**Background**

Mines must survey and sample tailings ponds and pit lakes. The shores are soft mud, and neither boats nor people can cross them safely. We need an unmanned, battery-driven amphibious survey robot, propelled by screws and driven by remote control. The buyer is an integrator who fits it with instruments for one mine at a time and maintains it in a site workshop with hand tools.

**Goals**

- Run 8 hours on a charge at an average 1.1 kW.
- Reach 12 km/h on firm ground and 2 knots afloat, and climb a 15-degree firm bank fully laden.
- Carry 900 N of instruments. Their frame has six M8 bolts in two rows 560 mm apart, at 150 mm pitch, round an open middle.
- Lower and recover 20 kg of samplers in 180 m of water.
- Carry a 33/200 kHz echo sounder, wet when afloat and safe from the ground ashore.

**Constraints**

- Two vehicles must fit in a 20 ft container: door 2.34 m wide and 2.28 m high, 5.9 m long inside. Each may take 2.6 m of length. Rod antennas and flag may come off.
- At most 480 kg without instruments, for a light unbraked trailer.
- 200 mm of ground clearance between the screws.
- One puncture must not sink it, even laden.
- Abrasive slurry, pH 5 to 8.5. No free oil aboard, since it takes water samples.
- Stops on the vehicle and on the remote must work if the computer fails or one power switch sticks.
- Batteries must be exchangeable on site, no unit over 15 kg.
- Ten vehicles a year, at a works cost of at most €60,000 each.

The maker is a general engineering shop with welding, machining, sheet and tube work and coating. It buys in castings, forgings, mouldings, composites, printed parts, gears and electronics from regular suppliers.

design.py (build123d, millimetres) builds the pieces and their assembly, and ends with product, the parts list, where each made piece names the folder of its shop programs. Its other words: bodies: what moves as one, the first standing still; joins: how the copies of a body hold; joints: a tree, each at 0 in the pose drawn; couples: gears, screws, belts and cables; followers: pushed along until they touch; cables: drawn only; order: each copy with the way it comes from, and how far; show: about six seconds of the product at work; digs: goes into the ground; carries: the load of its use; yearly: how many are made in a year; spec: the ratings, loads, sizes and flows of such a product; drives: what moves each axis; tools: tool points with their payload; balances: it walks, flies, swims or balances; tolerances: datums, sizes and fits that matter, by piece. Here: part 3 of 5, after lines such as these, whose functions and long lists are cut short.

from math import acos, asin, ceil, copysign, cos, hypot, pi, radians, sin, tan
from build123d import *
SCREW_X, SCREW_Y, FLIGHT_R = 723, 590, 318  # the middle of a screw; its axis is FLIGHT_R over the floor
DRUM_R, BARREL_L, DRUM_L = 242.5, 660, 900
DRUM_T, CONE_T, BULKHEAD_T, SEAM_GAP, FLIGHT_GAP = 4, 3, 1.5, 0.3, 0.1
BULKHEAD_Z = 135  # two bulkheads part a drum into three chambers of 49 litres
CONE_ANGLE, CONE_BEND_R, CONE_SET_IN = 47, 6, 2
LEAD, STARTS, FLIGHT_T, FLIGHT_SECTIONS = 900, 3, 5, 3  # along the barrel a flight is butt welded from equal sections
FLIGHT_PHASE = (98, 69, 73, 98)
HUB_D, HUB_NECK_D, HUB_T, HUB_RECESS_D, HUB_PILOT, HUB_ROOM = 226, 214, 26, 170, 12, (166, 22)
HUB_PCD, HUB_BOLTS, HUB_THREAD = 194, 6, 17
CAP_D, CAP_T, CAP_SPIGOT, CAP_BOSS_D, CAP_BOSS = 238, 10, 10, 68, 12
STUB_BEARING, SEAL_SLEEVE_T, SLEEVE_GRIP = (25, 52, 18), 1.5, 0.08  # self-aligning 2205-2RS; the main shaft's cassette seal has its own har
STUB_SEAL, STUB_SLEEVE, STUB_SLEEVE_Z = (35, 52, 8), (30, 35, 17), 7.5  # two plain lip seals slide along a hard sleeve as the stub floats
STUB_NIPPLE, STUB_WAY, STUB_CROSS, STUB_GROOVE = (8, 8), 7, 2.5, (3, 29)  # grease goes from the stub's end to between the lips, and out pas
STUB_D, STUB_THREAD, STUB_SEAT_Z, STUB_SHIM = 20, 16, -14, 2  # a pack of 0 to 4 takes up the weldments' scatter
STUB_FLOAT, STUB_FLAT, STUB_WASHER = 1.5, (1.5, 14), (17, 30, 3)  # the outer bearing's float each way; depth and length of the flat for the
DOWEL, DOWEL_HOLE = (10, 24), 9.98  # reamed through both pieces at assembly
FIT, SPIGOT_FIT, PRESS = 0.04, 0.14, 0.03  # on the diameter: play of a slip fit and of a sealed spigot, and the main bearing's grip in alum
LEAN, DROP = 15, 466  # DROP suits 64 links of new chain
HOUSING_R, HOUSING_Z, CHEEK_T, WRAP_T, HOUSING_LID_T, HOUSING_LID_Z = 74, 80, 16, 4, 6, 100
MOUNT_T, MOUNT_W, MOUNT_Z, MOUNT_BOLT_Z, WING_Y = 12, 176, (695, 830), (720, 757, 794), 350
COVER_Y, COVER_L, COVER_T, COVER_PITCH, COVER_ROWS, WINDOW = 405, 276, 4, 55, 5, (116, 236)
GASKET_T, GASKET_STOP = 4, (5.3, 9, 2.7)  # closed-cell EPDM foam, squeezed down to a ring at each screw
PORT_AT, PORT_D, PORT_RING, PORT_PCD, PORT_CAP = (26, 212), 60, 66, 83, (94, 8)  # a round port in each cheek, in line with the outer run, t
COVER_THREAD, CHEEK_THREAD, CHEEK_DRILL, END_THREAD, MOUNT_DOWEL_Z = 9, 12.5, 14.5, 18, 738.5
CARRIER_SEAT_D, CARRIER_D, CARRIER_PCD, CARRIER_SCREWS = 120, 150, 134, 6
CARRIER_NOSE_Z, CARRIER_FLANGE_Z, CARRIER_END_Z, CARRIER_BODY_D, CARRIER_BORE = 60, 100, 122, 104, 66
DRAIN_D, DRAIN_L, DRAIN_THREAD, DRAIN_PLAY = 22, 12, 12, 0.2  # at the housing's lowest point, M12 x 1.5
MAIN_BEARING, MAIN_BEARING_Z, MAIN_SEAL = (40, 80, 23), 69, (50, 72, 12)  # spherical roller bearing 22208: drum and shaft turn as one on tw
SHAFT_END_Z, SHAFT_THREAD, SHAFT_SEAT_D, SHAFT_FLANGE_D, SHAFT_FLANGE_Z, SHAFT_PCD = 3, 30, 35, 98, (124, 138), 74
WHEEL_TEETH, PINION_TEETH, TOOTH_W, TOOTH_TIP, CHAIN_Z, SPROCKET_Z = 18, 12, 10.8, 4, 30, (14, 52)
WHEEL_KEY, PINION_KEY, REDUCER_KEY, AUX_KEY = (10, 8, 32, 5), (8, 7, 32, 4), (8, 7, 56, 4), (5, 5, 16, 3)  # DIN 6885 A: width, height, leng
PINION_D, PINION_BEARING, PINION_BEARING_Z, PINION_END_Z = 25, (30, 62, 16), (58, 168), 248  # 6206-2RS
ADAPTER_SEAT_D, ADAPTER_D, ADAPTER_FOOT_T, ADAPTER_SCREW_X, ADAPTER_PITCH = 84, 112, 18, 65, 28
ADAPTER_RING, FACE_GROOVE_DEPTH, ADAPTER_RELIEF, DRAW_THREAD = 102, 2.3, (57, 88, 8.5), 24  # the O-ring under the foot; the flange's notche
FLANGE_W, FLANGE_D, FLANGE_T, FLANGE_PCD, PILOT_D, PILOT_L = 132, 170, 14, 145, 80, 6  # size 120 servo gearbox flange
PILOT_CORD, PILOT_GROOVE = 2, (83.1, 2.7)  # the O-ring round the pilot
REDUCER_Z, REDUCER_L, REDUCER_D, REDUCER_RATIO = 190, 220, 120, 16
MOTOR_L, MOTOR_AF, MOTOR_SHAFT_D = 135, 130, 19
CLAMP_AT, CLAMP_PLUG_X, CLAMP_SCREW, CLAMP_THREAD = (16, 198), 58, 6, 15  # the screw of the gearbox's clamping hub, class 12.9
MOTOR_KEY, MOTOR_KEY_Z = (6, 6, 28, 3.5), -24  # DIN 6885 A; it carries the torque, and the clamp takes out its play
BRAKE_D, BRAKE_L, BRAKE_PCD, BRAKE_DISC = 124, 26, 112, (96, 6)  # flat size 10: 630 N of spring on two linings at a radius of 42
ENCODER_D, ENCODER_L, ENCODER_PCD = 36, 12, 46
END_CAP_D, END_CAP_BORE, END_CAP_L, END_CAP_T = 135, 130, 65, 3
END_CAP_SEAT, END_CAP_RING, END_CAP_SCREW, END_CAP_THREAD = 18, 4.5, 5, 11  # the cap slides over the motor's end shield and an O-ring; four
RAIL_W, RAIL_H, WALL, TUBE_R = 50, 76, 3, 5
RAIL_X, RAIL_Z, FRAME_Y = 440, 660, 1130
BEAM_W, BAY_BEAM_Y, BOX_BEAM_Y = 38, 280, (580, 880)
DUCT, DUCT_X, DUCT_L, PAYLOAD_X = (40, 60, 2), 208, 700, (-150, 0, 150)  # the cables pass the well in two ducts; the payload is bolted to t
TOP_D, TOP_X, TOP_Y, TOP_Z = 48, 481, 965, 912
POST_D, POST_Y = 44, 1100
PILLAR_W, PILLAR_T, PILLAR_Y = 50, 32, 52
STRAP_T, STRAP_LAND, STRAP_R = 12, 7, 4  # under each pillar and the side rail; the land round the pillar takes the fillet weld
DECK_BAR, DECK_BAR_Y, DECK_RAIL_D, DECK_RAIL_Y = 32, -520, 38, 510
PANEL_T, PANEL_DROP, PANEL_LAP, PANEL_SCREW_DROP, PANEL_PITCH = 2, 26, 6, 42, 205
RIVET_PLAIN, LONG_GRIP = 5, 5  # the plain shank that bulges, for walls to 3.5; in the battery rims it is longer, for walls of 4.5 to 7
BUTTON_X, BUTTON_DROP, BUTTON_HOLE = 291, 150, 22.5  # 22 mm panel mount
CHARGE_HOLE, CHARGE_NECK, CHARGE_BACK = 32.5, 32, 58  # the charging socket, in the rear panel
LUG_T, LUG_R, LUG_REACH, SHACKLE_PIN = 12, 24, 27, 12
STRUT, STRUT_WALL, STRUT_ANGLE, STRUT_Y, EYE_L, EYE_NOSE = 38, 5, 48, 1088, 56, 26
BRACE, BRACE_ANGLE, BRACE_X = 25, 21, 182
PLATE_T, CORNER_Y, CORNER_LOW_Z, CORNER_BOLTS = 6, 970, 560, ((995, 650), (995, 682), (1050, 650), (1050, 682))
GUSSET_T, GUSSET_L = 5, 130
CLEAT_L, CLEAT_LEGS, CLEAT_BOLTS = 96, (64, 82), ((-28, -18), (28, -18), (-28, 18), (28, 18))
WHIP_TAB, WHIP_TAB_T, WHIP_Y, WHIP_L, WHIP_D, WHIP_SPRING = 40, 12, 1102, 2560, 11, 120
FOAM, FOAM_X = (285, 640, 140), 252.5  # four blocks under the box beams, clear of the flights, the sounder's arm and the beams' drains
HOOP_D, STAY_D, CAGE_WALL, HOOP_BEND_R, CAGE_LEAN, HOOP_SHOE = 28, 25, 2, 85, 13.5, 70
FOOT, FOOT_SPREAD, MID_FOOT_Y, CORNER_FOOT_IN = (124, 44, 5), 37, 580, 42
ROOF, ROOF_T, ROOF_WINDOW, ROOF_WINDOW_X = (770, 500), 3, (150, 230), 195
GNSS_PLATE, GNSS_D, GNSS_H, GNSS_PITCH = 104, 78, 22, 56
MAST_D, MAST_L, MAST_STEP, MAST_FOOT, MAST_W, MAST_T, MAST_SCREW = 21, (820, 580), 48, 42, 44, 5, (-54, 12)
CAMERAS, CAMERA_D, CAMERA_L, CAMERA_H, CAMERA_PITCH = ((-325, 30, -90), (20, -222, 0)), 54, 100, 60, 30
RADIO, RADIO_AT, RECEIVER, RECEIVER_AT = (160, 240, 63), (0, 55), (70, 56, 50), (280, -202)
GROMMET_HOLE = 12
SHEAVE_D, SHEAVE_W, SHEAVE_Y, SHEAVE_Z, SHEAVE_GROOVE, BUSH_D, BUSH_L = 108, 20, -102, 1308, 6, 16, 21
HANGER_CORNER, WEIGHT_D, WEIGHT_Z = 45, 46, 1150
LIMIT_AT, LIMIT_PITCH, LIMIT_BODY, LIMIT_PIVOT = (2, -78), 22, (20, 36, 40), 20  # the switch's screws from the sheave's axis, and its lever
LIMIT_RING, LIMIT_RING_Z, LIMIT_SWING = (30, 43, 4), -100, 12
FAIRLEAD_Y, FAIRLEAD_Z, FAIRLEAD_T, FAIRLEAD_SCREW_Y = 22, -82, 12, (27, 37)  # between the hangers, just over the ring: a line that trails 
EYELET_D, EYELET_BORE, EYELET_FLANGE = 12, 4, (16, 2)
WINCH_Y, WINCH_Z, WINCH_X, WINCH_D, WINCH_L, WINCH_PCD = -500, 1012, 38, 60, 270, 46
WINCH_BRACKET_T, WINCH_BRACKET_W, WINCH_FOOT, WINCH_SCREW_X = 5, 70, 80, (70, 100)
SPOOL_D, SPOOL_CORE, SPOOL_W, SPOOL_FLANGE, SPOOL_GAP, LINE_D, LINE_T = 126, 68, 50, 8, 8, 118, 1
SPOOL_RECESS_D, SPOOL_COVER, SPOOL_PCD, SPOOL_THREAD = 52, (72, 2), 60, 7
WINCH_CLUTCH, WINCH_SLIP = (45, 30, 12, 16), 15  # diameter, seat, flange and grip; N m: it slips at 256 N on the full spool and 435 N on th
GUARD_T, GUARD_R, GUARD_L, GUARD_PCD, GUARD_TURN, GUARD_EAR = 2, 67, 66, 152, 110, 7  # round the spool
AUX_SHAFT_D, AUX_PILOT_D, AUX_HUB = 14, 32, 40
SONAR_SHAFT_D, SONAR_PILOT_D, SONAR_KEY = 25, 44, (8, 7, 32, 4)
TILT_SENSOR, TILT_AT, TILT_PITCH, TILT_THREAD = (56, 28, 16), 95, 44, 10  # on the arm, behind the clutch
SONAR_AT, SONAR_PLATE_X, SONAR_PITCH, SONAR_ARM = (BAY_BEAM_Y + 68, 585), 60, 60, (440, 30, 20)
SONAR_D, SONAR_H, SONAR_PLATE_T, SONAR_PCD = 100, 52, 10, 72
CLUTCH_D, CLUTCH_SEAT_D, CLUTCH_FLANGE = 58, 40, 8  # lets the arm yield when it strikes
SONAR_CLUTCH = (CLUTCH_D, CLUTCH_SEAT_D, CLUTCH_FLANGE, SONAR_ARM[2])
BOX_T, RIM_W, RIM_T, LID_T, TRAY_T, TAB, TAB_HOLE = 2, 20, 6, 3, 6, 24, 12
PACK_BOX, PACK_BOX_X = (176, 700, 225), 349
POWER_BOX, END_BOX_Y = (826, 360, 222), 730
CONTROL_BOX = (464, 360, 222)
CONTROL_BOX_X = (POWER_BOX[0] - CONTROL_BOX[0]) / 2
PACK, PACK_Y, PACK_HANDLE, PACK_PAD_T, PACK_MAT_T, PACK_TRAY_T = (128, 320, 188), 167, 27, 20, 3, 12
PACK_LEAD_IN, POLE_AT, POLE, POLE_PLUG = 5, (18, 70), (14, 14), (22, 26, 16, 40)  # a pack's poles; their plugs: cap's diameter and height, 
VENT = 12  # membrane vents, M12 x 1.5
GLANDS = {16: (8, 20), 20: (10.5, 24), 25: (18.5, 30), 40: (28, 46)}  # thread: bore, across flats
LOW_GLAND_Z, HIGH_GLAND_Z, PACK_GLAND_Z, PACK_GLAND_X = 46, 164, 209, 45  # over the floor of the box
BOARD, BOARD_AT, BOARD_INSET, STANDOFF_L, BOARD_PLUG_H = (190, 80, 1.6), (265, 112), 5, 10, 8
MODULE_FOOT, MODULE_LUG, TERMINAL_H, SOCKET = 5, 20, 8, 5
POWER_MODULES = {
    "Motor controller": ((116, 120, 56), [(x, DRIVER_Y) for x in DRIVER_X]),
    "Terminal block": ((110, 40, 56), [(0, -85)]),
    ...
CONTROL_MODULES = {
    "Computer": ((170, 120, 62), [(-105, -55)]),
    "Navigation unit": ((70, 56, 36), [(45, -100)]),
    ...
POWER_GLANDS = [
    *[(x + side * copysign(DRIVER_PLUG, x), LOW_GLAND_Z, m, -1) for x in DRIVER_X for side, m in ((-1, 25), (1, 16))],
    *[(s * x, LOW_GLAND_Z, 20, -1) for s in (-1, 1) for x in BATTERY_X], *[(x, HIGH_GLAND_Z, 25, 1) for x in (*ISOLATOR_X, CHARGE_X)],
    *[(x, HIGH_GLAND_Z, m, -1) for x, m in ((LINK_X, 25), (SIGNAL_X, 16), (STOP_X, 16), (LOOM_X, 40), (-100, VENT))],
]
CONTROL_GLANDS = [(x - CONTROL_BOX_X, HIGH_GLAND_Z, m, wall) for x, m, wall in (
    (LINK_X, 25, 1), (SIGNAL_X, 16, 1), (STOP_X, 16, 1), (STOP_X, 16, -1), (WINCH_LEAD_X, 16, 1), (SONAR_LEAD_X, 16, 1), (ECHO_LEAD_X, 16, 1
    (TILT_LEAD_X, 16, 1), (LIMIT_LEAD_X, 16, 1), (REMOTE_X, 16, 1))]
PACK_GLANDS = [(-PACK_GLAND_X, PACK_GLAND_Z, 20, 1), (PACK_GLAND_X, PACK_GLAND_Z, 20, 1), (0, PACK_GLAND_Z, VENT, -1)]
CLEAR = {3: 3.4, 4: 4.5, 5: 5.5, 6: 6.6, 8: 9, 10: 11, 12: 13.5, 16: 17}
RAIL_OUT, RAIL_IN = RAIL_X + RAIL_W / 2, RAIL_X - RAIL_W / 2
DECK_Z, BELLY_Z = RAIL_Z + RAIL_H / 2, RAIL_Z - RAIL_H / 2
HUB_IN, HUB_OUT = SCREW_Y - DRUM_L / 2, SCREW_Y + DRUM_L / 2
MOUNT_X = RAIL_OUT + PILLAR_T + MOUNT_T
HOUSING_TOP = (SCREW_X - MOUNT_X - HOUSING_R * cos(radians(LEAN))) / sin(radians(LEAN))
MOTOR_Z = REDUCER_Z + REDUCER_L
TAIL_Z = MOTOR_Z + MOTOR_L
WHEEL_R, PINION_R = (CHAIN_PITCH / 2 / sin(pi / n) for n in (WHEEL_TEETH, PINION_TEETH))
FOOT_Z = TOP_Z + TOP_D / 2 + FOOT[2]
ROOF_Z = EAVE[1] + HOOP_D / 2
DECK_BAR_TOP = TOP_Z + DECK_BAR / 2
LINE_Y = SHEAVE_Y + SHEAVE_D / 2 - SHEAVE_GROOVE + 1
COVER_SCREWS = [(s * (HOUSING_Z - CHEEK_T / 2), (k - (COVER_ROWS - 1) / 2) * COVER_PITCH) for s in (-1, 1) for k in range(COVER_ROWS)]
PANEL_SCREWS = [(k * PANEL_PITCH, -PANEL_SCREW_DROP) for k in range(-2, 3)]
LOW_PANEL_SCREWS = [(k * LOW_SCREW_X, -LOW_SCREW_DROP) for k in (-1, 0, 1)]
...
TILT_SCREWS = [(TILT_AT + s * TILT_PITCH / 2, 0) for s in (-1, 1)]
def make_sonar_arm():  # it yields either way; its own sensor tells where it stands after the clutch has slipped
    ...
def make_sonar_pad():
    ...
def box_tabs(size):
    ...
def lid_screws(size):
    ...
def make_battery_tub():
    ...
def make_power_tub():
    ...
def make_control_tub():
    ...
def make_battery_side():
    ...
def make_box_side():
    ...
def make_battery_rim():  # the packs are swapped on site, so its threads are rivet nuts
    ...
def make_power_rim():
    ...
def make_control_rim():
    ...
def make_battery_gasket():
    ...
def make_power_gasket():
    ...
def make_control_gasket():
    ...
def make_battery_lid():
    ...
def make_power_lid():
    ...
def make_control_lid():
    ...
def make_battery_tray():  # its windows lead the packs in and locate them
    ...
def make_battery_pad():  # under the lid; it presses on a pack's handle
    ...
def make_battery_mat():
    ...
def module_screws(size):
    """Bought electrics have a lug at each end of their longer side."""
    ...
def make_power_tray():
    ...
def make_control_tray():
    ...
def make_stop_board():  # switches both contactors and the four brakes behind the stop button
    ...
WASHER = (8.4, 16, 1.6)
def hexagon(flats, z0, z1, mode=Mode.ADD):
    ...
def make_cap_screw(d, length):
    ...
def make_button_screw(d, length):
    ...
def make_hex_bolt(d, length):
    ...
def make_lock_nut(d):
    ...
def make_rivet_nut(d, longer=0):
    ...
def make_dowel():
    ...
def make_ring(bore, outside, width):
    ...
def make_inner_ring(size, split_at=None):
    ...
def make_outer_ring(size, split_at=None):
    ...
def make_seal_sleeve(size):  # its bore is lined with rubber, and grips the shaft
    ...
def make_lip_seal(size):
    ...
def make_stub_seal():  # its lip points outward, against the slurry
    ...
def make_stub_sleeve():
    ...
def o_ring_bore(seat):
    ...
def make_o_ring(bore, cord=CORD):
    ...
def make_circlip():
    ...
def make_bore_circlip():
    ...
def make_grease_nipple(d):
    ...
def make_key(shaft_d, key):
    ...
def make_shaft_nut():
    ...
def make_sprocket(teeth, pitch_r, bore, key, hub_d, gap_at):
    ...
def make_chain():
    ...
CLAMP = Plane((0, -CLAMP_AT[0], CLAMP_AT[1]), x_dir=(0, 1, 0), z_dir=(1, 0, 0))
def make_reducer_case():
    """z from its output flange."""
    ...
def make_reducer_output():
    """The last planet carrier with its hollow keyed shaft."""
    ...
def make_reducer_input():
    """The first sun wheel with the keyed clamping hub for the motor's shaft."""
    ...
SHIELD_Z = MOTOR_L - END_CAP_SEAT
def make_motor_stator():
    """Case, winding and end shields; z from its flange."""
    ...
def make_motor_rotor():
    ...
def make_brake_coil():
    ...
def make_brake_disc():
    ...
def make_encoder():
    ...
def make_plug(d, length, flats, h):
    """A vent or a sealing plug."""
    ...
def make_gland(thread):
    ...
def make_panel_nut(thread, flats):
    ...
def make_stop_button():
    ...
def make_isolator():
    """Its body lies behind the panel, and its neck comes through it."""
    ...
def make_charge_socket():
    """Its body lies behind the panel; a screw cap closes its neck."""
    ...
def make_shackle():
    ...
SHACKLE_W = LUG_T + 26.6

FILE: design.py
def make_shackle_pin():
    with BuildPart() as pin:
        revolve(section((0, -SHACKLE_W - 1), (SHACKLE_PIN, -SHACKLE_W - 1, 1), (SHACKLE_PIN, 0), (22, 0), (22, 4), (0, 4)), Axis.Z)
        with Locations(Location((0, 0, 13), (90, 0, 0))):
            Cylinder(11, 7)
            Cylinder(3.5, 7, mode=CUT)
    return pin.part


def make_whip():
    with BuildPart() as whip:
        revolve(section((0, -12), (12, -12), (12, 0), (26, 0), (26, 24, 2), (22, 24), (22, WHIP_SPRING), (16, WHIP_SPRING), (16, WHIP_SPRING + 40), (WHIP_D, WHIP_SPRING + 40), (WHIP_D - 3, WHIP_L - 320), (WHIP_D - 3, WHIP_L), (0, WHIP_L)), Axis.Z)
    return whip.part


def make_flag():
    with BuildPart() as flag:
        with BuildSketch(Plane.XZ):
            Polygon((-4, 0), (-4, -290), (-110, -275), (-135, -170), (-60, -30), align=None)
        extrude(amount=0.6, both=True)
        Cylinder(WHIP_D / 2 + 0.6, 290, align=DOWN)
        Cylinder((WHIP_D - 2.9) / 2, 290, align=DOWN, mode=CUT)
    return flag.part


def make_mast(length, lever=False):
    with BuildPart() as mast:
        revolve(section((0, -20), (16, -20), (16, 0), (28, 0), (28, 70, 2), (MAST_D, 70), (MAST_D, length - 14), (MAST_D + 3, length - 14), (MAST_D + 3, length, 3), (0, length)), Axis.Z)
        if lever:  # of the clamp on its foot
            with Locations(Plane((0, 0, 22), z_dir=(-0.8, 0.6, 0.3))):
                Cylinder(6, 85, align=UP)
    return mast.part


def make_camera():
    """It looks toward -Y."""
    with BuildPart() as camera:
        with Locations(Location((0, 0, CAMERA_H), (90, 0, 0))):
            Cylinder(CAMERA_D / 2, CAMERA_L)
            Cylinder(CAMERA_D / 2 + 7, CAMERA_L / 3)
        Box(26, CAMERA_PITCH + 16, CAMERA_H - CAMERA_D / 2 + 4, align=UP)
        holes(Plane((0, -CAMERA_L / 2, CAMERA_H), z_dir=(0, -1, 0)), [(0, 0)], CAMERA_D - 8, 8)
        holes(Plane((0, 0, 0), x_dir=(1, 0, 0), z_dir=(0, 0, -1)), CAMERA_SCREWS, 5, 12)
    return camera.part


def make_lens():
    with BuildPart() as lens:
        revolve(section((0, -8), (CAMERA_D - 8, -8), (CAMERA_D - 8, -2), (30, 2), (14, 4), (0, 4)), Axis.Z)
    return lens.part


def make_radio():
    with BuildPart() as radio:
        with BuildSketch():
            RectangleRounded(*RADIO[:2], 8)
        extrude(amount=RADIO[2])
        chamfer(radio.edges().group_by(Axis.Z)[-1], 2)
        with Locations((0, 0, RADIO[2] / 2)):  # rows of keyed sockets
            Box(RADIO[0] + 2 * SOCKET, RADIO[1] - 30, 34)
            Box(RADIO[0] - 30, RADIO[1] + 2 * SOCKET, 34)
        holes(Plane((-RADIO_AT[0], -RADIO_AT[1], 12)), RADIO_SCREWS, 5, 12)
    return radio.part


def make_receiver():
    with BuildPart() as receiver:
        Box(*RECEIVER, align=UP)
        fillet(receiver.edges().filter_by(Axis.Z) + receiver.edges().group_by(Axis.Z)[-1], 9)
        holes(Plane((-RECEIVER_AT[0], -RECEIVER_AT[1], 12)), RECEIVER_SCREWS, 5, 12)
    return receiver.part


def make_grommet():
    with BuildPart() as grommet:
        revolve(section((6, -2), (14.5, -2, 1), (14.5, 0), (GROMMET_HOLE, 0), (GROMMET_HOLE, ROOF_T), (17, ROOF_T), (17, ROOF_T + 2, 1), (6, ROOF_T + 2)), Axis.Z)
    return grommet.part


def make_gnss_antenna():
    with BuildPart() as antenna:
        revolve(section((0, 0), (GNSS_D, 0), (GNSS_D, GNSS_H * 0.7), (GNSS_D - 14, GNSS_H), (0, GNSS_H)), Axis.Z)
        holes(Plane.XY.offset(12), GNSS_SCREWS, 5, 12)
    return antenna.part


LEVER_X, LEVER_W, LEVER_PIN = BUSH_L / 2 + ROOF_T + LIMIT_BODY[0] / 2, 6, 4


def make_limit_switch():
    """On the hanger's outer face; its lever's pivot is the X axis."""
    w, length, h = LIMIT_BODY
    with BuildPart() as switch:
        with Locations((LEVER_X, 0, LIMIT_PIVOT - 12)):
            Box(w, length, h)
        with Locations((LEVER_X, -8, 12)):
            Box(LEVER_W + 0.6, length, h, align=(Align.CENTER, Align.MIN, Align.MAX), mode=CUT)
        with Locations(Plane.YZ.offset(LEVER_X)):
            Cylinder(LEVER_PIN / 2, w)
        holes(Plane.YZ, [(s * LIMIT_PITCH / 2, LIMIT_PIVOT) for s in (-1, 1)], CLEAR[4])
    return switch.part


def make_limit_lever():
    """The line runs clear through its ring, which lies level with the pivot. The weight trips it in the first 3 mm; if the winch runs on, its clutch slips."""
    (bore, outside, t), reach, low = LIMIT_RING, LINE_Y - SHEAVE_Y - LIMIT_AT[0], LIMIT_RING_Z - LIMIT_AT[1] + LIMIT_PIVOT
    with BuildPart() as lever:
        with BuildSketch(Plane.YZ.offset(LEVER_X)):
            Circle(LEVER_PIN + 1)
            Polygon((0, -t / 2), (reach - 8, low), (reach + 8, low), (reach + 8, low + t), (reach - 8, low + t), (0, t / 2), align=None)
            Circle(LEVER_PIN / 2 + 0.1, mode=CUT)
        extrude(amount=LEVER_W / 2, both=True)
        extrude(round_tube(outside, (outside - bore) / 2, Plane((0, reach, low))), t)
    return lever.part


def make_eyelet():  # polished alumina, flared at both ends
    flange, t = EYELET_FLANGE
    with BuildPart() as eyelet:
        revolve(section((EYELET_BORE, -t), (flange, -t), (flange, 0), (EYELET_D, 0), (EYELET_D, FAIRLEAD_T, 0.3), (EYELET_BORE, FAIRLEAD_T)), Axis.Z)
        fillet([e for e in eyelet.edges().filter_by(GeomType.CIRCLE) if abs(e.radius - EYELET_BORE / 2) < 0.01], 3.5)
    return eyelet.part


def make_weight():  # the line is knotted inside it, and the samplers hang on the swivel below
    r = WEIGHT_D / 2
    with BuildPart() as weight:
        Sphere(r)
        Cylinder(5, r + 10, align=DOWN)
    return weight.part


def make_winch_motor():
    """z along its shaft, from its face."""
    with BuildPart() as motor:
        revolve(section((18.1, 3), (AUX_PILOT_D, 3), (AUX_PILOT_D, 0), (WINCH_D, 0, 1), (WINCH_D, -85), (WINCH_D + 6, -85), (WINCH_D + 6, -105), (WINCH_D - 10, -105), (WINCH_D - 10, -125),
                        (WINCH_D + 4, -125, 2), (WINCH_D + 4, -WINCH_L, 6), (0, -WINCH_L), (0, -40), (30, -40), (30, -20), (18.1, -20)), Axis.Z)
        holes(Plane.XY, circle(WINCH_PCD + 2, 4, 45), 5, 12)
    return motor.part


def make_sonar_motor():
    with BuildPart() as motor:
        Box(80, 80, 60, align=DOWN)
        with Locations(Location((12, -38, -30), (90, 0, 0))):
            Cylinder(27, 120, align=UP)
        Cylinder(SONAR_PILOT_D / 2, 3, align=UP)
        neck = SONAR_SHAFT_D + 4
        revolve(section((0, 3), (neck + 0.1, 3), (neck + 0.1, -20), (neck + 12, -20), (neck + 12, -40), (0, -40)), Axis.Z, mode=CUT)
        holes(Plane.XY, SONAR_SCREWS, 5, 12)
    return motor.part


AUX_SHOULDER = WINCH_BRACKET_T + SPOOL_GAP


def make_aux_output(d, key, screw, depth):
    end, neck = AUX_SHOULDER + AUX_HUB - 0.5, d + 4
    with BuildPart() as shaft:
        revolve(section((0, -39.8), (neck + 10, -39.8), (neck + 10, -20.2), (neck, -20.2), (neck, AUX_SHOULDER), (d - FIT, AUX_SHOULDER), (d - FIT, end, 0.5), (0, end)), Axis.Z)
        key_seat(d, key, aux_key_z(key))
        holes(Plane.XY.offset(end), [(0, 0)], screw, depth)
    return shaft.part


def aux_key_z(key):
    return AUX_SHOULDER + 2 + key[2] / 2


def make_tilt_sensor():
    with BuildPart() as sensor:
        Box(*TILT_SENSOR[:2], MODULE_FOOT, align=UP)
        Box(TILT_PITCH - 10, *TILT_SENSOR[1:], align=UP)
        holes(Plane.XY, [(x - TILT_AT, y) for x, y in TILT_SCREWS], CLEAR[4])
    return sensor.part


CLUTCH_NUT_Z = CLUTCH_FLANGE + SONAR_ARM[2]


def make_clutch_hub(size, bore, key):  # its flange carries one lining
    outside, seat, flange = size[0], size[1] - 2 * FIT, size[2]
    with BuildPart() as hub:
        revolve(section((0, 0), (outside, 0, 1), (outside, flange), (seat, flange), (seat, AUX_HUB, 1), (0, AUX_HUB)), Axis.Z)
        keyed_bore(bore, key)
    return hub.part


def make_clutch_nut(size):  # with the other lining, its pressure plate and the disc spring
    outside, seat, flange, grip = size
    with BuildPart() as nut:
        extrude(round_tube(outside, (outside - seat) / 2), AUX_HUB - flange - grip)
        with Locations((0, 0, AUX_HUB - flange - grip)), PolarLocations(outside / 2, 4):
            Box(5, 6, 12, mode=CUT)
    return nut.part


def make_transducer():
    with BuildPart() as head:
        revolve(section((0, 0), (SONAR_D, 0, 2), (SONAR_D, SONAR_H, 8), (0, SONAR_H)), Axis.Z)
        holes(Plane.XY.offset(14), circle(SONAR_PCD, 4, 45), 6, 14)
    return head.part


def make_pack():
    with BuildPart() as pack:
        with BuildSketch():
            RectangleRounded(*PACK[:2], 8)
        extrude(amount=PACK[2])
        with Locations((0, 0, PACK[2])):
            Box(PACK[0] - 16, 26, PACK_HANDLE, align=UP)
            Box(PACK[0] - 40, 26, PACK_HANDLE - 7, align=UP, mode=CUT)
        with Locations((0, 0, PACK[2])), GridLocations(2 * POLE_AT[0], 2 * POLE_AT[1], 2, 2):  # two pairs of coded, touch-proof poles
            Cylinder(POLE_PLUG[0] / 2 + 2, POLE_FOOT, align=UP)
            Cylinder(POLE[0] / 2, POLE_FOOT + POLE[1], align=UP)
    return pack.part


POLE_FOOT = 3
POLE_Z = BOX_T + PACK_MAT_T + PACK[2] + POLE_FOOT


def make_battery_plug():
    """It pulls off upward, and its cable leaves toward +Y."""
    cap, h, barrel, reach = POLE_PLUG
    with BuildPart() as angled:
        Cylinder(cap / 2, h, align=UP)
        with Locations(Plane((0, 0, PACK_GLAND_Z - POLE_Z), z_dir=(0, 1, 0))):
            Cylinder(barrel / 2, reach, align=UP)
        Cylinder(POLE[0] / 2, POLE[1] + 1, align=UP, mode=CUT)
    return angled.part


def make_module(size):
    w, length, h = size
    with BuildPart() as module:
        with BuildSketch():
            RectangleRounded(w, length, 4)
        extrude(amount=h)
        with Locations(*module_screws(size)):
            Box(MODULE_LUG + 0.2, MODULE_LUG + 0.2, MODULE_FOOT, align=UP)
        with Locations((0, 0, h)):
            Box(w - 14, 20, TERMINAL_H, align=UP)  # the row of terminals and keyed sockets
        if h > LOW_GLAND_Z:
            with Locations((0, 0, LOW_GLAND_Z - BOX_T - TRAY_T)):
                Box(w - 14, length + 2 * SOCKET, 24)
        holes(Plane.XY, module_screws(size), CLEAR[4])
    return module.part


def make_standoff():
    with BuildPart() as post:
        hexagon(5.5, 0, STANDOFF_L)
        Cylinder(1.5, 5, align=DOWN)
        holes(Plane.XY.offset(STANDOFF_L), [(0, 0)], 3, 7)
    return post.part


# ---------------------------------------------------------------- places
def at_z(z):
    return Pos(0, 0, z)


def ring_of(pcd, count, z, start=0):
    return [Pos(x, y, z) for x, y in circle(pcd, count, start)]


def each(outer, *inner):
    """Every inner place within every outer one."""
    return each([a * b for a in outer for b in (inner[0] if isinstance(inner[0], list) else [inner[0]])], *inner[1:]) if inner else outer


OVER, HALF_TURN = Rot(180, 0, 0), Rot(0, 0, 180)
SIDES = [HALF_TURN, Location()]  # right, left
ENDS = [Location(), HALF_TURN]  # front, rear
NAMES = ("front right", "rear right", "front left", "rear left")
CORNERS = list(zip((SIDES[0], SIDES[0], SIDES[1], SIDES[1]), (-1, 1, 1, -1)))  # each with the hand of its screw
HOUSINGS = each(SIDES, Location(HOUSING))
AXLES = [side * Location(HOUSING) * Rot(0, 90 - 90 * hand, 0) for side, hand in CORNERS]
PINIONS = each(AXLES, Pos(0, DROP))
REDUCERS, MOTORS, TAILS = (each(PINIONS, at_z(z)) for z in (REDUCER_Z, MOTOR_Z, TAIL_Z))
DRUMS = each(AXLES, at_z(SCREW_Y))
HUBS = each(DRUMS, [Location(), OVER], at_z(DRUM_L / 2))
CAPS = HUBS[::2]
BARRELS = [min((drum * Rot(0, 0, phase + 360 * k / STARTS) for k in range(STARTS)), key=lambda place: (place * Pos(-DRUM_R, 0)).position.Z) for drum, phase in zip(DRUMS, FLIGHT_PHASE)]

PORTS = [side * Location(HOUSING) * Pos(*PORT_AT) * Rot(0, 90 - 90 * hand, 0) * at_z(HOUSING_Z) for side, hand in CORNERS]
END_CAPS = each(MOTORS, at_z(SHIELD_Z))
SLIDES = each(PINIONS, Pos(0, SLIDE_Y, HOUSING_Z))
DRAINS, NIPPLES = each(HOUSINGS, Location(DRAIN)) + each(BARRELS, [Location(drain) for drain in DRUM_DRAINS]), each(AXLES, Location(GREASE))
TWIN = [Location(), HALF_TURN]
COVERS = each(HOUSINGS, Location(COVER))
HOUSING_LIDS = each(HOUSINGS, Location((0, HOUSING_TOP, 0), (-90, 0, 0)))
MOUNTS = each(SIDES, Location(Plane((MOUNT_X - MOUNT_T, 0, MOUNT_Z[0]), x_dir=(0, 1, 0), z_dir=(1, 0, 0))))
STRUTS = [side * Location(STRUT_PLANE) * at_z(hand * STRUT_Y) for side, hand in CORNERS]
GUSSET_Y = STRUT / 2 - 4 - GUSSET_T
STUBS = [cap * Rot(0, 0, turn) for cap, turn in zip(CAPS, (hand * (180 - STRUT_ANGLE - LEAN) for _, hand in CORNERS))]
GUSSETS = [place * Location((STRUT_L + GUSSET_Y * tan(radians(STRUT_ANGLE)), -GUSSET_Y - GUSSET_T / 2, -hand * STRUT / 2), (-90 * hand, 0, 0)) for place, (_, hand) in zip(STRUTS, CORNERS)]
CORNER_PLATES = [side * Location(Plane((RAIL_OUT + PLATE_T / 2, 0, 0), x_dir=(0, -hand, 0), z_dir=(-hand, 0, 0))) for side, hand in CORNERS]
CLEAT_ENDS = [(ENDS[0], -1), (ENDS[1], 1), (ENDS[0], 1), (ENDS[1], -1)]
TOW_EYES = [end * Location(Plane((s * RAIL_X, -FRAME_Y - LUG_REACH, RAIL_Z), x_dir=(0, -1, 0), z_dir=(s, 0, 0))) for end, s in CLEAT_ENDS]
DOUBLERS = [end * Location((s * RAIL_X, -FRAME_Y, RAIL_Z), (90, 0, 0)) for end, s in CLEAT_ENDS]
SHACKLES = [end * Location(Plane((s * RAIL_X, -FRAME_Y - LUG_REACH, RAIL_Z), x_dir=(0, 0, -1), z_dir=(s, 0, 0))) for end, s in CLEAT_ENDS]
SLOPE = Vector(0, DECK_Z - TOP_Z, POST_Y - TOP_Y).normalized()
PANELS = each(ENDS, Location(Plane(Vector(0, -TOP_Y, TOP_Z) + SLOPE * POST_D / 2, x_dir=(1, 0, 0), z_dir=SLOPE)))
BUTTONS = each(PANELS, Pos(BUTTON_X, -BUTTON_DROP, PANEL_T))
CHARGE = PANELS[1] * Pos(-BUTTON_X, -BUTTON_DROP, PANEL_T)
FLANK = Vector(TOP_Z - DECK_Z, 0, RAIL_X - TOP_X).normalized()
SIDE_PANELS = [side * Location(Plane(Vector(TOP_X, 0, TOP_Z) + FLANK * (POST_D + PANEL_T) / 2, x_dir=(0, -hand, 0), z_dir=FLANK * -hand)) for side, hand in CORNERS]
FEET = [side * Location((TOP_X, -hand * MID_FOOT_Y, FOOT_Z), (0, 0, 90)) for side, hand in CORNERS] + [side * Pos(TOP_X - CORNER_FOOT_IN, -hand * TOP_Y, FOOT_Z) for side, hand in CORNERS]
HOOP_SHOES = [side * Location(shoe_place(-hand)) for side, hand in CORNERS]
KNEE_BAR, ROOF_BAR = (Pos(0, apex(-1, k)[0].Y, apex(-1, k)[0].Z) for k in (1, 2))
GNSS = each(ENDS, KNEE_BAR * at_z(STAY_D / 2))
ROOF_TOP = at_z(ROOF_Z + ROOF_T)
MAST_TOPS = each([ROOF_TOP], MAST_PLACES, at_z(MAST_STEP))
SHEAVE = Location((0, SHEAVE_Y, SHEAVE_Z), (0, 90, 0))
BUSHES = [Pos(0, y, z) * SHEAVE for y, z in [(0, 0), *KEEPERS]]
LIMIT = Pos(0, SHEAVE_Y + LIMIT_AT[0], SHEAVE_Z + LIMIT_AT[1] - LIMIT_PIVOT)
WHIP = Pos(-RAIL_OUT - PLATE_T - WHIP_TAB / 2, WHIP_Y, DECK_Z - 2)
WINCH = Location(Plane((WINCH_X, WINCH_Y, WINCH_Z), x_dir=(0, 0, 1), z_dir=(-1, 0, 0)))
SONAR = Location(Plane((SONAR_PLATE_X + SONAR_PLATE_T, *SONAR_AT), x_dir=(0, 1, 0), z_dir=(-1, 0, 0)))
CLUTCH = SONAR * at_z(AUX_SHOULDER)
SPOOL = WINCH * at_z(AUX_SHOULDER)
SONAR_PAD = CLUTCH * Location((SONAR_ARM[0], 0, CLUTCH_FLANGE + SONAR_ARM[2] / 2), (0, 90, 0))
WINCH_END, SONAR_END = each([WINCH, SONAR], at_z(AUX_SHOULDER + AUX_HUB))
TILT = CLUTCH * Pos(TILT_AT, 0, CLUTCH_NUT_Z)
PACK_BOXES = [Pos(s * PACK_BOX_X, 0, DECK_Z) for s in (-1, 1)]
POLES = [Location((s * POLE_AT[0], y, POLE_Z), (0, 0, turn)) for y, turn in ((POLE_AT[1] - PACK_Y, 0), (PACK_Y - POLE_AT[1], 180), (PACK_Y + POLE_AT[1], 0)) for s in (-1, 1)]
POWER, CONTROL = Pos(0, END_BOX_Y, DECK_Z), Pos(CONTROL_BOX_X, -END_BOX_Y, DECK_Z)
BOXES = [(PACK_BOXES[0], PACK_BOX, PACK_GLANDS), (PACK_BOXES[1], PACK_BOX, PACK_GLANDS), (POWER, POWER_BOX, POWER_GLANDS), (CONTROL, CONTROL_BOX, CONTROL_GLANDS)]
TRAY_Z = BOX_T + TRAY_T
GASKET_GAP = GASKET_STOP[2]
LID_Z = RIM_T + GASKET_GAP
MODULES = {name: (size, [box * Pos(x, y, TRAY_Z) for x, y in places]) for box, table in ((POWER, POWER_MODULES), (CONTROL, CONTROL_MODULES)) for name, (size, places) in table.items()}
BOARD_PLACE = POWER * Pos(*BOARD_AT, TRAY_Z + STANDOFF_L)
GLAND_PLACES = {m: [place * Location(Plane((x, wall * size[1] / 2, z), x_dir=(1, 0, 0), z_dir=(0, wall, 0))) for place, size, glands in BOXES for x, z, thread, wall in glands if thread == m] for m in (VENT, *GLANDS)}
VENTS = each(HOUSING_LIDS, at_z(HOUSING_LID_T))


def flights(hand):
    return [drum * Rot(0, 0, phase + 360 * k / STARTS) for drum, phase, (_, h) in zip(DRUMS, FLIGHT_PHASE, CORNERS) if h == hand for k in range(STARTS)]


def barrel_flights(hand):
    shares = [(k + 0.5) / FLIGHT_SECTIONS - 0.5 for k in range(FLIGHT_SECTIONS)]
    return each(flights(hand), [Location((0, 0, share * BARREL_L), (0, 0, hand * share * BARREL_SWEEP)) for share in shares])


def flight_tips(hand):
    return each(flights(hand), [Location(), OVER], Location((0, 0, BARREL_L / 2), (0, 0, hand * BARREL_SWEEP / 2)))


def box_sides(size):
    return [Location(Plane((s * (size[0] / 2 - BOX_T / 2), 0, 0), x_dir=(0, 1, 0), z_dir=(1, 0, 0))) for s in (-1, 1)]


def on(points, z=0):
    return [Pos(x, y, z) for x, y in points]


def put(piece, *places):
    return [place * piece for place in each(*places)]


TO_X = Rot(0, 90, 0)  # turns z toward +X
CORNER_BOLT_PLACES = [side * Pos(RAIL_OUT + PLATE_T, -hand * y, z) * TO_X for side, hand in CORNERS for y, z in CORNER_BOLTS]
CLEAT_BOLT_PLACES = [end * Location((s * BRACE_X + x, -FRAME_Y - PLATE_T, RAIL_Z + z), (90, 0, 0)) for end, s in CLEAT_ENDS for x, z in CLEAT_BOLTS]
WINCH_BOLTS = [Pos(x, DECK_BAR_Y, DECK_BAR_TOP + WINCH_BRACKET_T) for x in WINCH_SCREW_X]
MAST_BOLTS, HANGER_BOLTS = each([ROOF_TOP], MAST_PLACES, on(MAST_SCREWS)), each([ROOF_TOP], on(HANGER_HOLES))
LID_BOLTS = [p for place, size, _ in BOXES for p in each([place], on(lid_screws(size), size[2] + RIM_T))]
PACK_LID_BOLTS = 2 * len(lid_screws(PACK_BOX))
FRAME_NUTS = (each(SIDES, on(RAIL_TAPS, DECK_Z)) + each(ENDS, on([(x, -BAY_BEAM_Y) for x in BAY_BEAM_TAPS], DECK_Z))
              + each(ENDS, on([(x, -y) for y in BOX_BEAM_Y for x in BOX_BEAM_TAPS], DECK_Z)))
LIMIT_BOLTS = [Pos(BUSH_L / 2 + ROOF_T + LIMIT_BODY[0], SHEAVE_Y + y, SHEAVE_Z + z) * TO_X for y, z in LIMIT_SCREWS]
FAIRLEAD_BOLTS = [Location((s * (BUSH_L / 2 + ROOF_T), SHEAVE_Y + y, SHEAVE_Z + z), (0, 90 * s, 0)) for s in (1, -1) for y, z in FAIRLEAD_SCREWS]

if __name__ == "__main__":
    assembly = Compound(children=[
        *put(make_side_rail(), SIDES, Pos(RAIL_X, 0, RAIL_Z)),  # Side rail
        *put(make_end_beam(), ENDS, Pos(0, RAIL_W / 2 - FRAME_Y, RAIL_Z)),  # End beam
        *put(make_crush_sleeve(), CORNER_BOLT_PLACES + CLEAT_BOLT_PLACES, at_z(-PLATE_T)),  # Crush sleeve
        *put(make_cage_sleeve(), FEET, at_z(-FOOT[2])),  # Cage sleeve
        *put(make_winch_sleeve(), WINCH_BOLTS, at_z(-WINCH_BRACKET_T)),  # Winch sleeve
        *put(make_rivet_nut(5), FRAME_NUTS),  # Rivet nut
        *put(make_rivet_nut(5, LONG_GRIP), LID_BOLTS[:PACK_LID_BOLTS]),  # Long rivet nut
        *put(make_rivet_nut(8), ENDS, on([(x, -BAY_BEAM_Y) for x in PAYLOAD_X], DECK_Z)),  # Payload nut
        *put(make_cable_duct(), SIDES, Pos(DUCT_X, 0, DECK_Z + DUCT[1] / 2)),  # Cable duct
        *put(make_bay_beam(), ENDS, Pos(0, -BAY_BEAM_Y, RAIL_Z)),  # Bay beam
        *put(make_box_beam(), ENDS, [Pos(0, -y, RAIL_Z) for y in BOX_BEAM_Y]),  # Box beam
        *put(make_foam_block(), ENDS, [Pos(s * FOAM_X, -END_BOX_Y, BELLY_Z) for s in (-1, 1)]),  # Foam block
        *put(make_pillar(), SIDES, [Pos(TOP_X, s * PILLAR_Y, TOP_Z) for s in (-1, 1)]),  # Pillar
        *put(make_pillar_strap(), SIDES, [Pos(RAIL_IN, s * PILLAR_Y, BELLY_Z - STRAP_T) for s in (-1, 1)]),  # Pillar strap
        *put(make_top_side_rail(), SIDES, Location((TOP_X, 0, TOP_Z), (0, 0, 90))),  # Top side rail
        *put(make_top_end_rail(), ENDS, Pos(0, -TOP_Y, TOP_Z)),  # Top end rail
        *put(make_left_post(), SIDES, Location(post_place(-1))),  # Left post
        *put(make_right_post(), SIDES, Location(post_place(1))),  # Right post
        Pos(0, DECK_BAR_Y, TOP_Z) * make_deck_bar(),  # Deck bar-1
        Pos(0, DECK_RAIL_Y, TOP_Z) * make_deck_rail(),  # Deck rail-1
        *put(make_panel_ledge(), PANELS),  # Panel ledge
        *put(make_lower_ledge(), PANELS),  # Lower ledge
        PANELS[0] * make_end_panel(),  # End panel-1
        PANELS[1] * make_rear_panel(),  # Rear panel-1
        *put(make_button_screw(6, 10), PANELS, on(PANEL_SCREWS + LOW_PANEL_SCREWS, PANEL_T)),  # Panel screw, thread lock
        *put(make_side_panel(), SIDE_PANELS),  # Side panel
        *put(make_tow_lug(), TOW_EYES),  # Tow lug
        *put(make_lug_doubler(), DOUBLERS),  # Lug doubler
        *put(make_shackle(), SHACKLES),  # Shackle
        *put(make_shackle_pin(), SHACKLES, at_z(SHACKLE_W / 2)),  # Shackle pin
        BUTTONS[0] * make_stop_button(),  # Stop button-1
        BUTTONS[1] * make_isolator(),  # Battery isolator-1
        *put(make_panel_nut(22, 28), [BUTTONS[0] * at_z(-PANEL_T), BUTTONS[1] * OVER]),  # Switch nut
        CHARGE * make_charge_socket(),  # Charging socket-1
        CHARGE * OVER * make_panel_nut(CHARGE_NECK, 41),  # Socket nut-1

        *put(make_strut(), STRUTS),  # Strut
        *put(make_strut_eye(), STRUTS),  # Strut eye
        *put(make_strut_gusset(), GUSSETS),  # Strut gusset
        *put(make_strut_brace(), [side * Location(BRACE_PLANE) * at_z(hand * STRUT_Y) for side, hand in CORNERS]),  # Strut brace
        *put(make_corner_plate(), CORNER_PLATES),  # Corner plate
        *put(make_brace_cleat(), [end * Pos(s * BRACE_X, -FRAME_Y - PLATE_T, BELLY_Z - PLATE_T) for end, s in CLEAT_ENDS]),  # Brace cleat
        *put(make_hex_bolt(8, 70), CORNER_BOLT_PLACES + CLEAT_BOLT_PLACES),  # Strut bolt
        *put(make_lock_nut(8), CORNER_BOLT_PLACES + CLEAT_BOLT_PLACES, at_z(-PLATE_T - RAIL_W) * OVER),  # Strut nut
        *put(make_hex_bolt(10, 16), STRUTS, Location((0, STUB_FLAT[0] - STUB_D / 2 - 16, 0), (90, 0, 0))),  # Stub lock bolt, thread lock
        WHIP * make_whip_tab(),  # Whip tab-1
        WHIP * make_whip(),  # Flag whip-1
        WHIP * at_z(WHIP_L - 10) * Rot(0, 0, -35) * make_flag(),  # Flag-1

        *put(make_barrel(), BARRELS),  # Barrel
        *put(make_bulkhead(), DRUMS, [at_z(BULKHEAD_Z), at_z(-BULKHEAD_Z)]),  # Bulkhead
        *put(make_cone(), HUBS, at_z(-CONE_SET_IN - CONE_T) * OVER),  # Cone
        *put(make_hub_ring(), HUBS),  # Hub ring
        *put(make_right_flight(), barrel_flights(1)),  # Right flight
        *put(make_left_flight(), barrel_flights(-1)),  # Left flight
        *put(make_right_flight_tip(), flight_tips(1)),  # Right flight tip
        *put(make_left_flight_tip(), flight_tips(-1)),  # Left flight tip
        *put(make_hub_cap(), CAPS),  # Hub cap
        *put(make_o_ring(o_ring_bore(HUB_RECESS_D)), CAPS, at_z(-CAP_SPIGOT / 2)),  # Hub cap O-ring
        *put(make_cap_screw(8, 25), CAPS, ring_of(HUB_PCD, HUB_BOLTS, CAP_T)),  # Hub cap screw, thread lock
        *put(make_stub_seal(), CAPS, [at_z(STUB_SEAL_Z), at_z(STUB_SEAL_Z + STUB_SEAL[2])]),  # Stub seal
        *put(make_stub_sleeve(), STUBS, at_z(STUB_SLEEVE_Z)),  # Stub seal sleeve
        *put(make_outer_ring(STUB_BEARING), CAPS, at_z(STUB_SEAT_Z)),  # Stub bearing outer ring
        *put(make_inner_ring(STUB_BEARING), CAPS, at_z(STUB_SEAT_Z)),  # Stub bearing inner ring
        *put(make_circlip(), CAPS, at_z(STUB_CLIP_Z)),  # Circlip
        *put(make_stub_axle(), STUBS),  # Stub axle
        *put(make_ring(STUB_D + 0.1, 28, STUB_SHIM), CAPS, at_z(EYE_Z - STRUT / 2 - STUB_SHIM)),  # Stub shim
        *put(make_ring(*STUB_WASHER), CAPS, at_z(EYE_Z + STRUT / 2)),  # Stub washer
        *put(make_lock_nut(STUB_THREAD), CAPS, at_z(EYE_Z + STRUT / 2 + STUB_WASHER[2])),  # Stub nut
        *put(make_grease_nipple(STUB_NIPPLE[0]), CAPS, at_z(STUB_END_Z)),  # Stub nipple

        *put(make_left_cheek(), HOUSINGS, at_z(HOUSING_Z)),  # Left cheek
        *put(make_right_cheek(), HOUSINGS, at_z(-HOUSING_Z)),  # Right cheek
        *put(make_housing_wrap(), HOUSINGS),  # Housing wrap
        *put(make_housing_wall(), COVERS),  # Housing wall
        *put(make_drain_boss(), DRAINS),  # Drain boss
        *put(make_plug(DRAIN_THREAD, 8, 14, 3), DRAINS, at_z(DRAIN_L)),  # Drain plug
        *put(make_housing_lid(), HOUSING_LIDS),  # Housing lid
        *put(make_plug(VENT, 10, 17, 8), GLAND_PLACES[VENT] + VENTS),  # Vent
        *put(make_mount_plate(), MOUNTS),  # Mount plate
        *put(make_hex_bolt(8, 45), MOUNTS, on(MOUNT_BOLTS, -PILLAR_T), OVER),  # Mount screw, thread lock
        *put(make_dowel(), each(AXLES, on(FLANGE_DOWELS, SHAFT_FLANGE_Z[1] - DOWEL[1] / 2)) + each(MOUNTS, on(MOUNT_DOWELS, -DOWEL[1] / 2))),  # Dowel
        *put(make_cover_gasket(), COVERS),  # Cover gasket
        *put(make_ring(*GASKET_STOP), each(COVERS, on(COVER_SCREWS)) + LID_BOLTS),  # Gasket stop
        *put(make_housing_cover(), COVERS, at_z(GASKET_GAP)),  # Housing cover
        *put(make_button_screw(4, 12), COVERS, on(COVER_SCREWS, GASKET_GAP + COVER_T)),  # Cover screw, thread lock

        *put(make_bearing_carrier(), AXLES),  # Bearing carrier
        *put(make_o_ring(o_ring_bore(CARRIER_SEAT_D)), AXLES, at_z(O_RING_Z)),  # Carrier O-ring
        *put(make_cap_screw(6, 30), AXLES, ring_of(CARRIER_PCD, CARRIER_SCREWS, CARRIER_FLANGE_Z)),  # Carrier screw, thread lock
        *put(make_grease_nipple(6), NIPPLES),  # Grease nipple
        *put(make_outer_ring(MAIN_BEARING), AXLES, at_z(MAIN_BEARING_Z)),  # Main bearing outer ring
        *put(make_inner_ring(MAIN_BEARING), AXLES, at_z(MAIN_BEARING_Z)),  # Main bearing inner ring
        *put(make_bore_circlip(), AXLES, at_z(MAIN_BEARING_Z)),  # Main bearing circlip
        *put(make_bearing_spacer(), AXLES, at_z(SPROCKET_Z[1])),  # Bearing spacer
        *put(make_lip_seal(MAIN_SEAL), AXLES, at_z(CARRIER_END_Z - MAIN_SEAL[2])),  # Shaft seal
        *put(make_seal_sleeve(MAIN_SEAL), AXLES, at_z(CARRIER_END_Z - MAIN_SEAL[2])),  # Shaft seal sleeve
        *put(make_screw_shaft(), AXLES),  # Screw shaft
        *put(make_key(SHAFT_SEAT_D, WHEEL_KEY), AXLES, TWIN, at_z(KEY_Z)),  # Sprocket key
        *put(make_sprocket(WHEEL_TEETH, WHEEL_R, SHAFT_SEAT_D, WHEEL_KEY, 60, -90), AXLES),  # Sprocket
        *put(make_shaft_nut(), AXLES, at_z(SPROCKET_Z[0])),  # Shaft nut
        *put(make_drive_plate(), AXLES),  # Drive plate
        *put(make_cap_screw(8, 25), AXLES, ring_of(SHAFT_PCD, 6, HUB_IN + CAP_SPIGOT)),  # Drive plate screw, thread lock
        *put(make_hex_bolt(8, 25), HUBS[1::2], ring_of(HUB_PCD, HUB_BOLTS, CAP_T)),  # Drum bolt, thread lock
        *put(make_chain(), AXLES),  # Chain
        *put(make_o_ring(PORT_RING), PORTS, at_z(-FACE_GROOVE_DEPTH / 2)),  # Port O-ring
        *put(make_port_cap(), PORTS),  # Port cap
        *put(make_button_screw(4, 16), PORTS, on(PORT_SCREWS, PORT_CAP[1])),  # Port screw, thread lock

        *put(make_motor_adapter(), PINIONS),  # Motor adapter
        *put(make_o_ring(ADAPTER_RING), SLIDES, at_z(-FACE_GROOVE_DEPTH / 2)),  # Adapter O-ring
        *put(make_ring(*WASHER), SLIDES, on(ADAPTER_SLOTS, ADAPTER_FOOT_T)),  # Adapter washer
        *put(make_cap_screw(8, 30), SLIDES, on(ADAPTER_SLOTS, ADAPTER_FOOT_T + WASHER[2])),  # Adapter screw, thread lock
        *put(make_hex_bolt(8, 35), AXLES, Location((0, HOUSING_TOP + HOUSING_LID_T, DRAW_Z), (-90, 0, 0))),  # Draw screw, thread lock
        *put(make_outer_ring(PINION_BEARING), PINIONS, [at_z(z) for z in PINION_BEARING_Z]),  # Pinion bearing outer ring
        *put(make_inner_ring(PINION_BEARING), PINIONS, [at_z(z) for z in PINION_BEARING_Z]),  # Pinion bearing inner ring
        *put(make_pinion_sleeve(), PINIONS, at_z(PINION_BEARING_Z[0] + PINION_BEARING[2])),  # Pinion sleeve
        *put(make_pinion_shaft(), PINIONS),  # Pinion shaft
        *put(make_key(PINION_D, PINION_KEY), PINIONS, TWIN, at_z(PINION_KEY_Z)),  # Pinion key
        *put(make_key(PINION_D, REDUCER_KEY), PINIONS, TWIN, at_z(REDUCER_KEY_Z)),  # Reducer key
        *put(make_sprocket(PINION_TEETH, PINION_R, PINION_D, PINION_KEY, 50, 90), PINIONS),  # Pinion sprocket
        *put(make_ring(9, 35, 3), PINIONS, at_z(SPROCKET_Z[0]), OVER),  # End washer
        *put(make_hex_bolt(8, 20), PINIONS, at_z(SPROCKET_Z[0] - 3) * OVER),  # Pinion bolt, thread lock
        *put(make_o_ring(PILOT_D, PILOT_CORD), REDUCERS, at_z(-PILOT_GROOVE[1] / 2)),  # Pilot O-ring
        *put(make_reducer_case(), REDUCERS),  # Reducer case
        *put(make_reducer_output(), REDUCERS),  # Reducer output
        *put(make_reducer_input(), REDUCERS),  # Reducer input
        *put(make_cap_screw(8, 25), PINIONS, ring_of(FLANGE_PCD, 4, REDUCER_Z + FLANGE_T, 45) + ring_of(FLANGE_PCD, 4, MOTOR_Z + FLANGE_T - 2)),  # Flange screw, thread lock
        *put(make_cap_screw(CLAMP_SCREW, 20), REDUCERS, Location(CLAMP.offset(6))),  # Clamp screw, thread lock
        *put(make_plug(12, 8, 14, 3), REDUCERS, Location(CLAMP.offset(CLAMP_PLUG_X))),  # Gearbox plug
        *put(make_motor_stator(), MOTORS),  # Motor stator
        *put(make_motor_rotor(), MOTORS),  # Motor rotor

        *put(make_key(MOTOR_SHAFT_D, MOTOR_KEY), MOTORS, at_z(MOTOR_KEY_Z)),  # Motor key
        *put(make_brake_coil(), TAILS),  # Brake coil
        *put(make_brake_disc(), TAILS),  # Brake disc
        *put(make_cap_screw(5, 35), TAILS, ring_of(BRAKE_PCD, 3, BRAKE_L)),  # Brake screw, thread lock
        *put(make_encoder(), TAILS, at_z(BRAKE_L)),  # Encoder
        *put(make_cap_screw(3, 8), TAILS, ring_of(ENCODER_PCD, 2, BRAKE_L + 3, 90)),  # Encoder screw, thread lock
        *put(make_o_ring(o_ring_bore(END_CAP_BORE)), TAILS, at_z(-END_CAP_RING)),  # Motor cap O-ring
        *put(make_motor_cap(), END_CAPS),  # Motor cap
        *put(make_button_screw(4, 12), END_CAPS, [Location(screw) for screw in END_CAP_SCREWS]),  # Motor cap screw, thread lock

        *put(make_battery_tub(), PACK_BOXES),  # Battery tub
        *put(make_battery_side(), PACK_BOXES, box_sides(PACK_BOX)),  # Battery side
        *put(make_battery_tray(), PACK_BOXES, at_z(BOX_T)),  # Battery tray
        *put(make_battery_rim(), PACK_BOXES, at_z(PACK_BOX[2])),  # Battery rim
        *put(make_battery_gasket(), PACK_BOXES, at_z(PACK_BOX[2] + RIM_T)),  # Battery gasket
        *put(make_battery_lid(), PACK_BOXES, at_z(PACK_BOX[2] + LID_Z)),  # Battery lid
        *put(make_battery_pad(), PACK_BOXES, on([(0, -PACK_Y), (0, PACK_Y)], PACK_BOX[2] + LID_Z)),  # Battery pad
        *put(make_battery_mat(), PACK_BOXES, on([(0, -PACK_Y), (0, PACK_Y)], BOX_T)),  # Battery mat
        *put(make_pack(), PACK_BOXES, on([(0, -PACK_Y), (0, PACK_Y)], BOX_T + PACK_MAT_T)),  # Battery pack
        *put(make_battery_plug(), PACK_BOXES, POLES),  # Battery plug
        POWER * make_power_tub(),  # Power tub-1
        POWER * at_z(BOX_T) * make_power_tray(),  # Power tray-1
        POWER * at_z(POWER_BOX[2]) * make_power_rim(),  # Power rim-1
        POWER * at_z(POWER_BOX[2] + RIM_T) * make_power_gasket(),  # Power gasket-1
        POWER * at_z(POWER_BOX[2] + LID_Z) * make_power_lid(),  # Power lid-1
        CONTROL * make_control_tub(),  # Control tub-1
        CONTROL * at_z(BOX_T) * make_control_tray(),  # Control tray-1
        CONTROL * at_z(CONTROL_BOX[2]) * make_control_rim(),  # Control rim-1
        CONTROL * at_z(CONTROL_BOX[2] + RIM_T) * make_control_gasket(),  # Control gasket-1
        CONTROL * at_z(CONTROL_BOX[2] + LID_Z) * make_control_lid(),  # Control lid-1
        *put(make_box_side(), each([POWER], box_sides(POWER_BOX)) + each([CONTROL], box_sides(CONTROL_BOX))),  # Box side
        *put(make_button_screw(5, 16), [p for place, size, _ in BOXES for p in each([place], on(box_tabs(size), BOX_T))]),  # Box screw, thread lock
        *put(make_button_screw(5, 25), LID_BOLTS[:PACK_LID_BOLTS], at_z(GASKET_GAP + LID_T)),  # Battery lid screw
        *put(make_button_screw(5, 12), LID_BOLTS[PACK_LID_BOLTS:], at_z(GASKET_GAP + LID_T)),  # Lid screw
        *put(make_gland(16), GLAND_PLACES[16]),  # Gland M16
        *put(make_gland(20), GLAND_PLACES[20]),  # Gland M20
        *put(make_gland(25), GLAND_PLACES[25]),  # Gland M25
        *put(make_gland(40), GLAND_PLACES[40]),  # Gland M40
        *put(make_panel_nut(VENT, 17), GLAND_PLACES[VENT], at_z(-BOX_T)),  # Vent nut
        *put(make_panel_nut(16, GLANDS[16][1]), GLAND_PLACES[16], at_z(-BOX_T)),  # Gland nut M16
        *put(make_panel_nut(20, GLANDS[20][1]), GLAND_PLACES[20], at_z(-BOX_T)),  # Gland nut M20
        *put(make_panel_nut(25, GLANDS[25][1]), GLAND_PLACES[25], at_z(-BOX_T)),  # Gland nut M25
        *put(make_panel_nut(40, GLANDS[40][1]), GLAND_PLACES[40], at_z(-BOX_T)),  # Gland nut M40
        *put(make_module(MODULES["Motor controller"][0]), MODULES["Motor controller"][1]),  # Motor controller
        *put(make_module(MODULES["Terminal block"][0]), MODULES["Terminal block"][1]),  # Terminal block
        *put(make_module(MODULES["Fuse block"][0]), MODULES["Fuse block"][1]),  # Fuse block
        *put(make_module(MODULES["Main fuse"][0]), MODULES["Main fuse"][1]),  # Main fuse
        *put(make_module(MODULES["Contactor"][0]), MODULES["Contactor"][1]),  # Contactor
        *put(make_module(MODULES["Converter"][0]), MODULES["Converter"][1]),  # Converter
        *put(make_module(MODULES["Charge fuse"][0]), MODULES["Charge fuse"][1]),  # Charge fuse
        *put(make_module(MODULES["Computer"][0]), MODULES["Computer"][1]),  # Computer
        *put(make_module(MODULES["Navigation unit"][0]), MODULES["Navigation unit"][1]),  # Navigation unit
        *put(make_module(MODULES["Ethernet switch"][0]), MODULES["Ethernet switch"][1]),  # Ethernet switch
        *put(make_module(MODULES["Echo sounder"][0]), MODULES["Echo sounder"][1]),  # Echo sounder
        *put(make_module(MODULES["Winch and sonar driver"][0]), MODULES["Winch and sonar driver"][1]),  # Winch and sonar driver
        *put(make_module(MODULES["Stop terminals"][0]), MODULES["Stop terminals"][1]),  # Stop terminals
        *put(make_module(MODULES["Tool relay"][0]), MODULES["Tool relay"][1]),  # Tool relay
        *put(make_cap_screw(4, 10), [p for size, places in MODULES.values() for p in each(places, on(module_screws(size), MODULE_FOOT))]),  # Tray screw, thread lock
        BOARD_PLACE * make_stop_board(),  # Stop board-1
        *put(make_standoff(), [BOARD_PLACE], on(BOARD_HOLES, -STANDOFF_L)),  # Standoff
        *put(make_cap_screw(3, 6), [BOARD_PLACE], on(BOARD_HOLES, BOARD[2])),  # Board screw, thread lock

        Pos(WINCH_X, WINCH_Y, WINCH_Z) * make_winch_bracket(),  # Winch bracket-1
        *put(make_cap_screw(8, 50), WINCH_BOLTS),  # Winch bolt
        *put(make_lock_nut(8), WINCH_BOLTS, at_z(-WINCH_BRACKET_T - DECK_BAR) * OVER),  # Winch nut
        WINCH * make_winch_motor(),  # Winch motor-1
        WINCH * make_aux_output(AUX_SHAFT_D, AUX_KEY, 5, 12),  # Winch shaft-1
        SPOOL * make_clutch_hub(WINCH_CLUTCH, AUX_SHAFT_D, AUX_KEY),  # Winch clutch-1
        SPOOL * at_z(SPOOL_WEB[1]) * make_clutch_nut(WINCH_CLUTCH),  # Winch clutch nut-1
        SPOOL * make_spool(),  # Spool-1
        SPOOL * at_z(SPOOL_W) * make_spool_cover(),  # Spool cover-1
        Pos(WINCH_X, WINCH_Y, WINCH_Z) * make_spool_guard(),  # Spool guard-1
        *put(make_cap_screw(4, 10), [WINCH], on([(z, y) for y, z in GUARD_SCREWS], WINCH_BRACKET_T + GUARD_T)),  # Guard screw, thread lock
        *put(make_button_screw(3, 8), [SPOOL], on(SPOOL_SCREWS, SPOOL_W + SPOOL_COVER[1])),  # Spool screw, thread lock
        SPOOL * at_z(SPOOL_FLANGE) * make_ring(SPOOL_CORE, LINE_D, SPOOL_W - 2 * SPOOL_FLANGE),  # Winch line-1
        Location(Plane((SONAR_PLATE_X, *SONAR_AT), x_dir=(0, 1, 0), z_dir=(1, 0, 0))) * make_sonar_plate(),  # Sonar plate-1
        SONAR * make_sonar_motor(),  # Sonar motor-1
        SONAR * make_aux_output(SONAR_SHAFT_D, SONAR_KEY, 8, END_THREAD),  # Sonar shaft-1
        CLUTCH * make_clutch_hub(SONAR_CLUTCH, SONAR_SHAFT_D, SONAR_KEY),  # Slip clutch-1
        CLUTCH * at_z(CLUTCH_NUT_Z) * make_clutch_nut(SONAR_CLUTCH),  # Slip clutch nut-1
        CLUTCH * at_z(CLUTCH_FLANGE) * make_sonar_arm(),  # Sonar arm-1
        SONAR_PAD * make_sonar_pad(),  # Sonar pad-1
        SONAR_PAD * at_z(PLATE_T) * make_transducer(),  # Sonar transducer-1
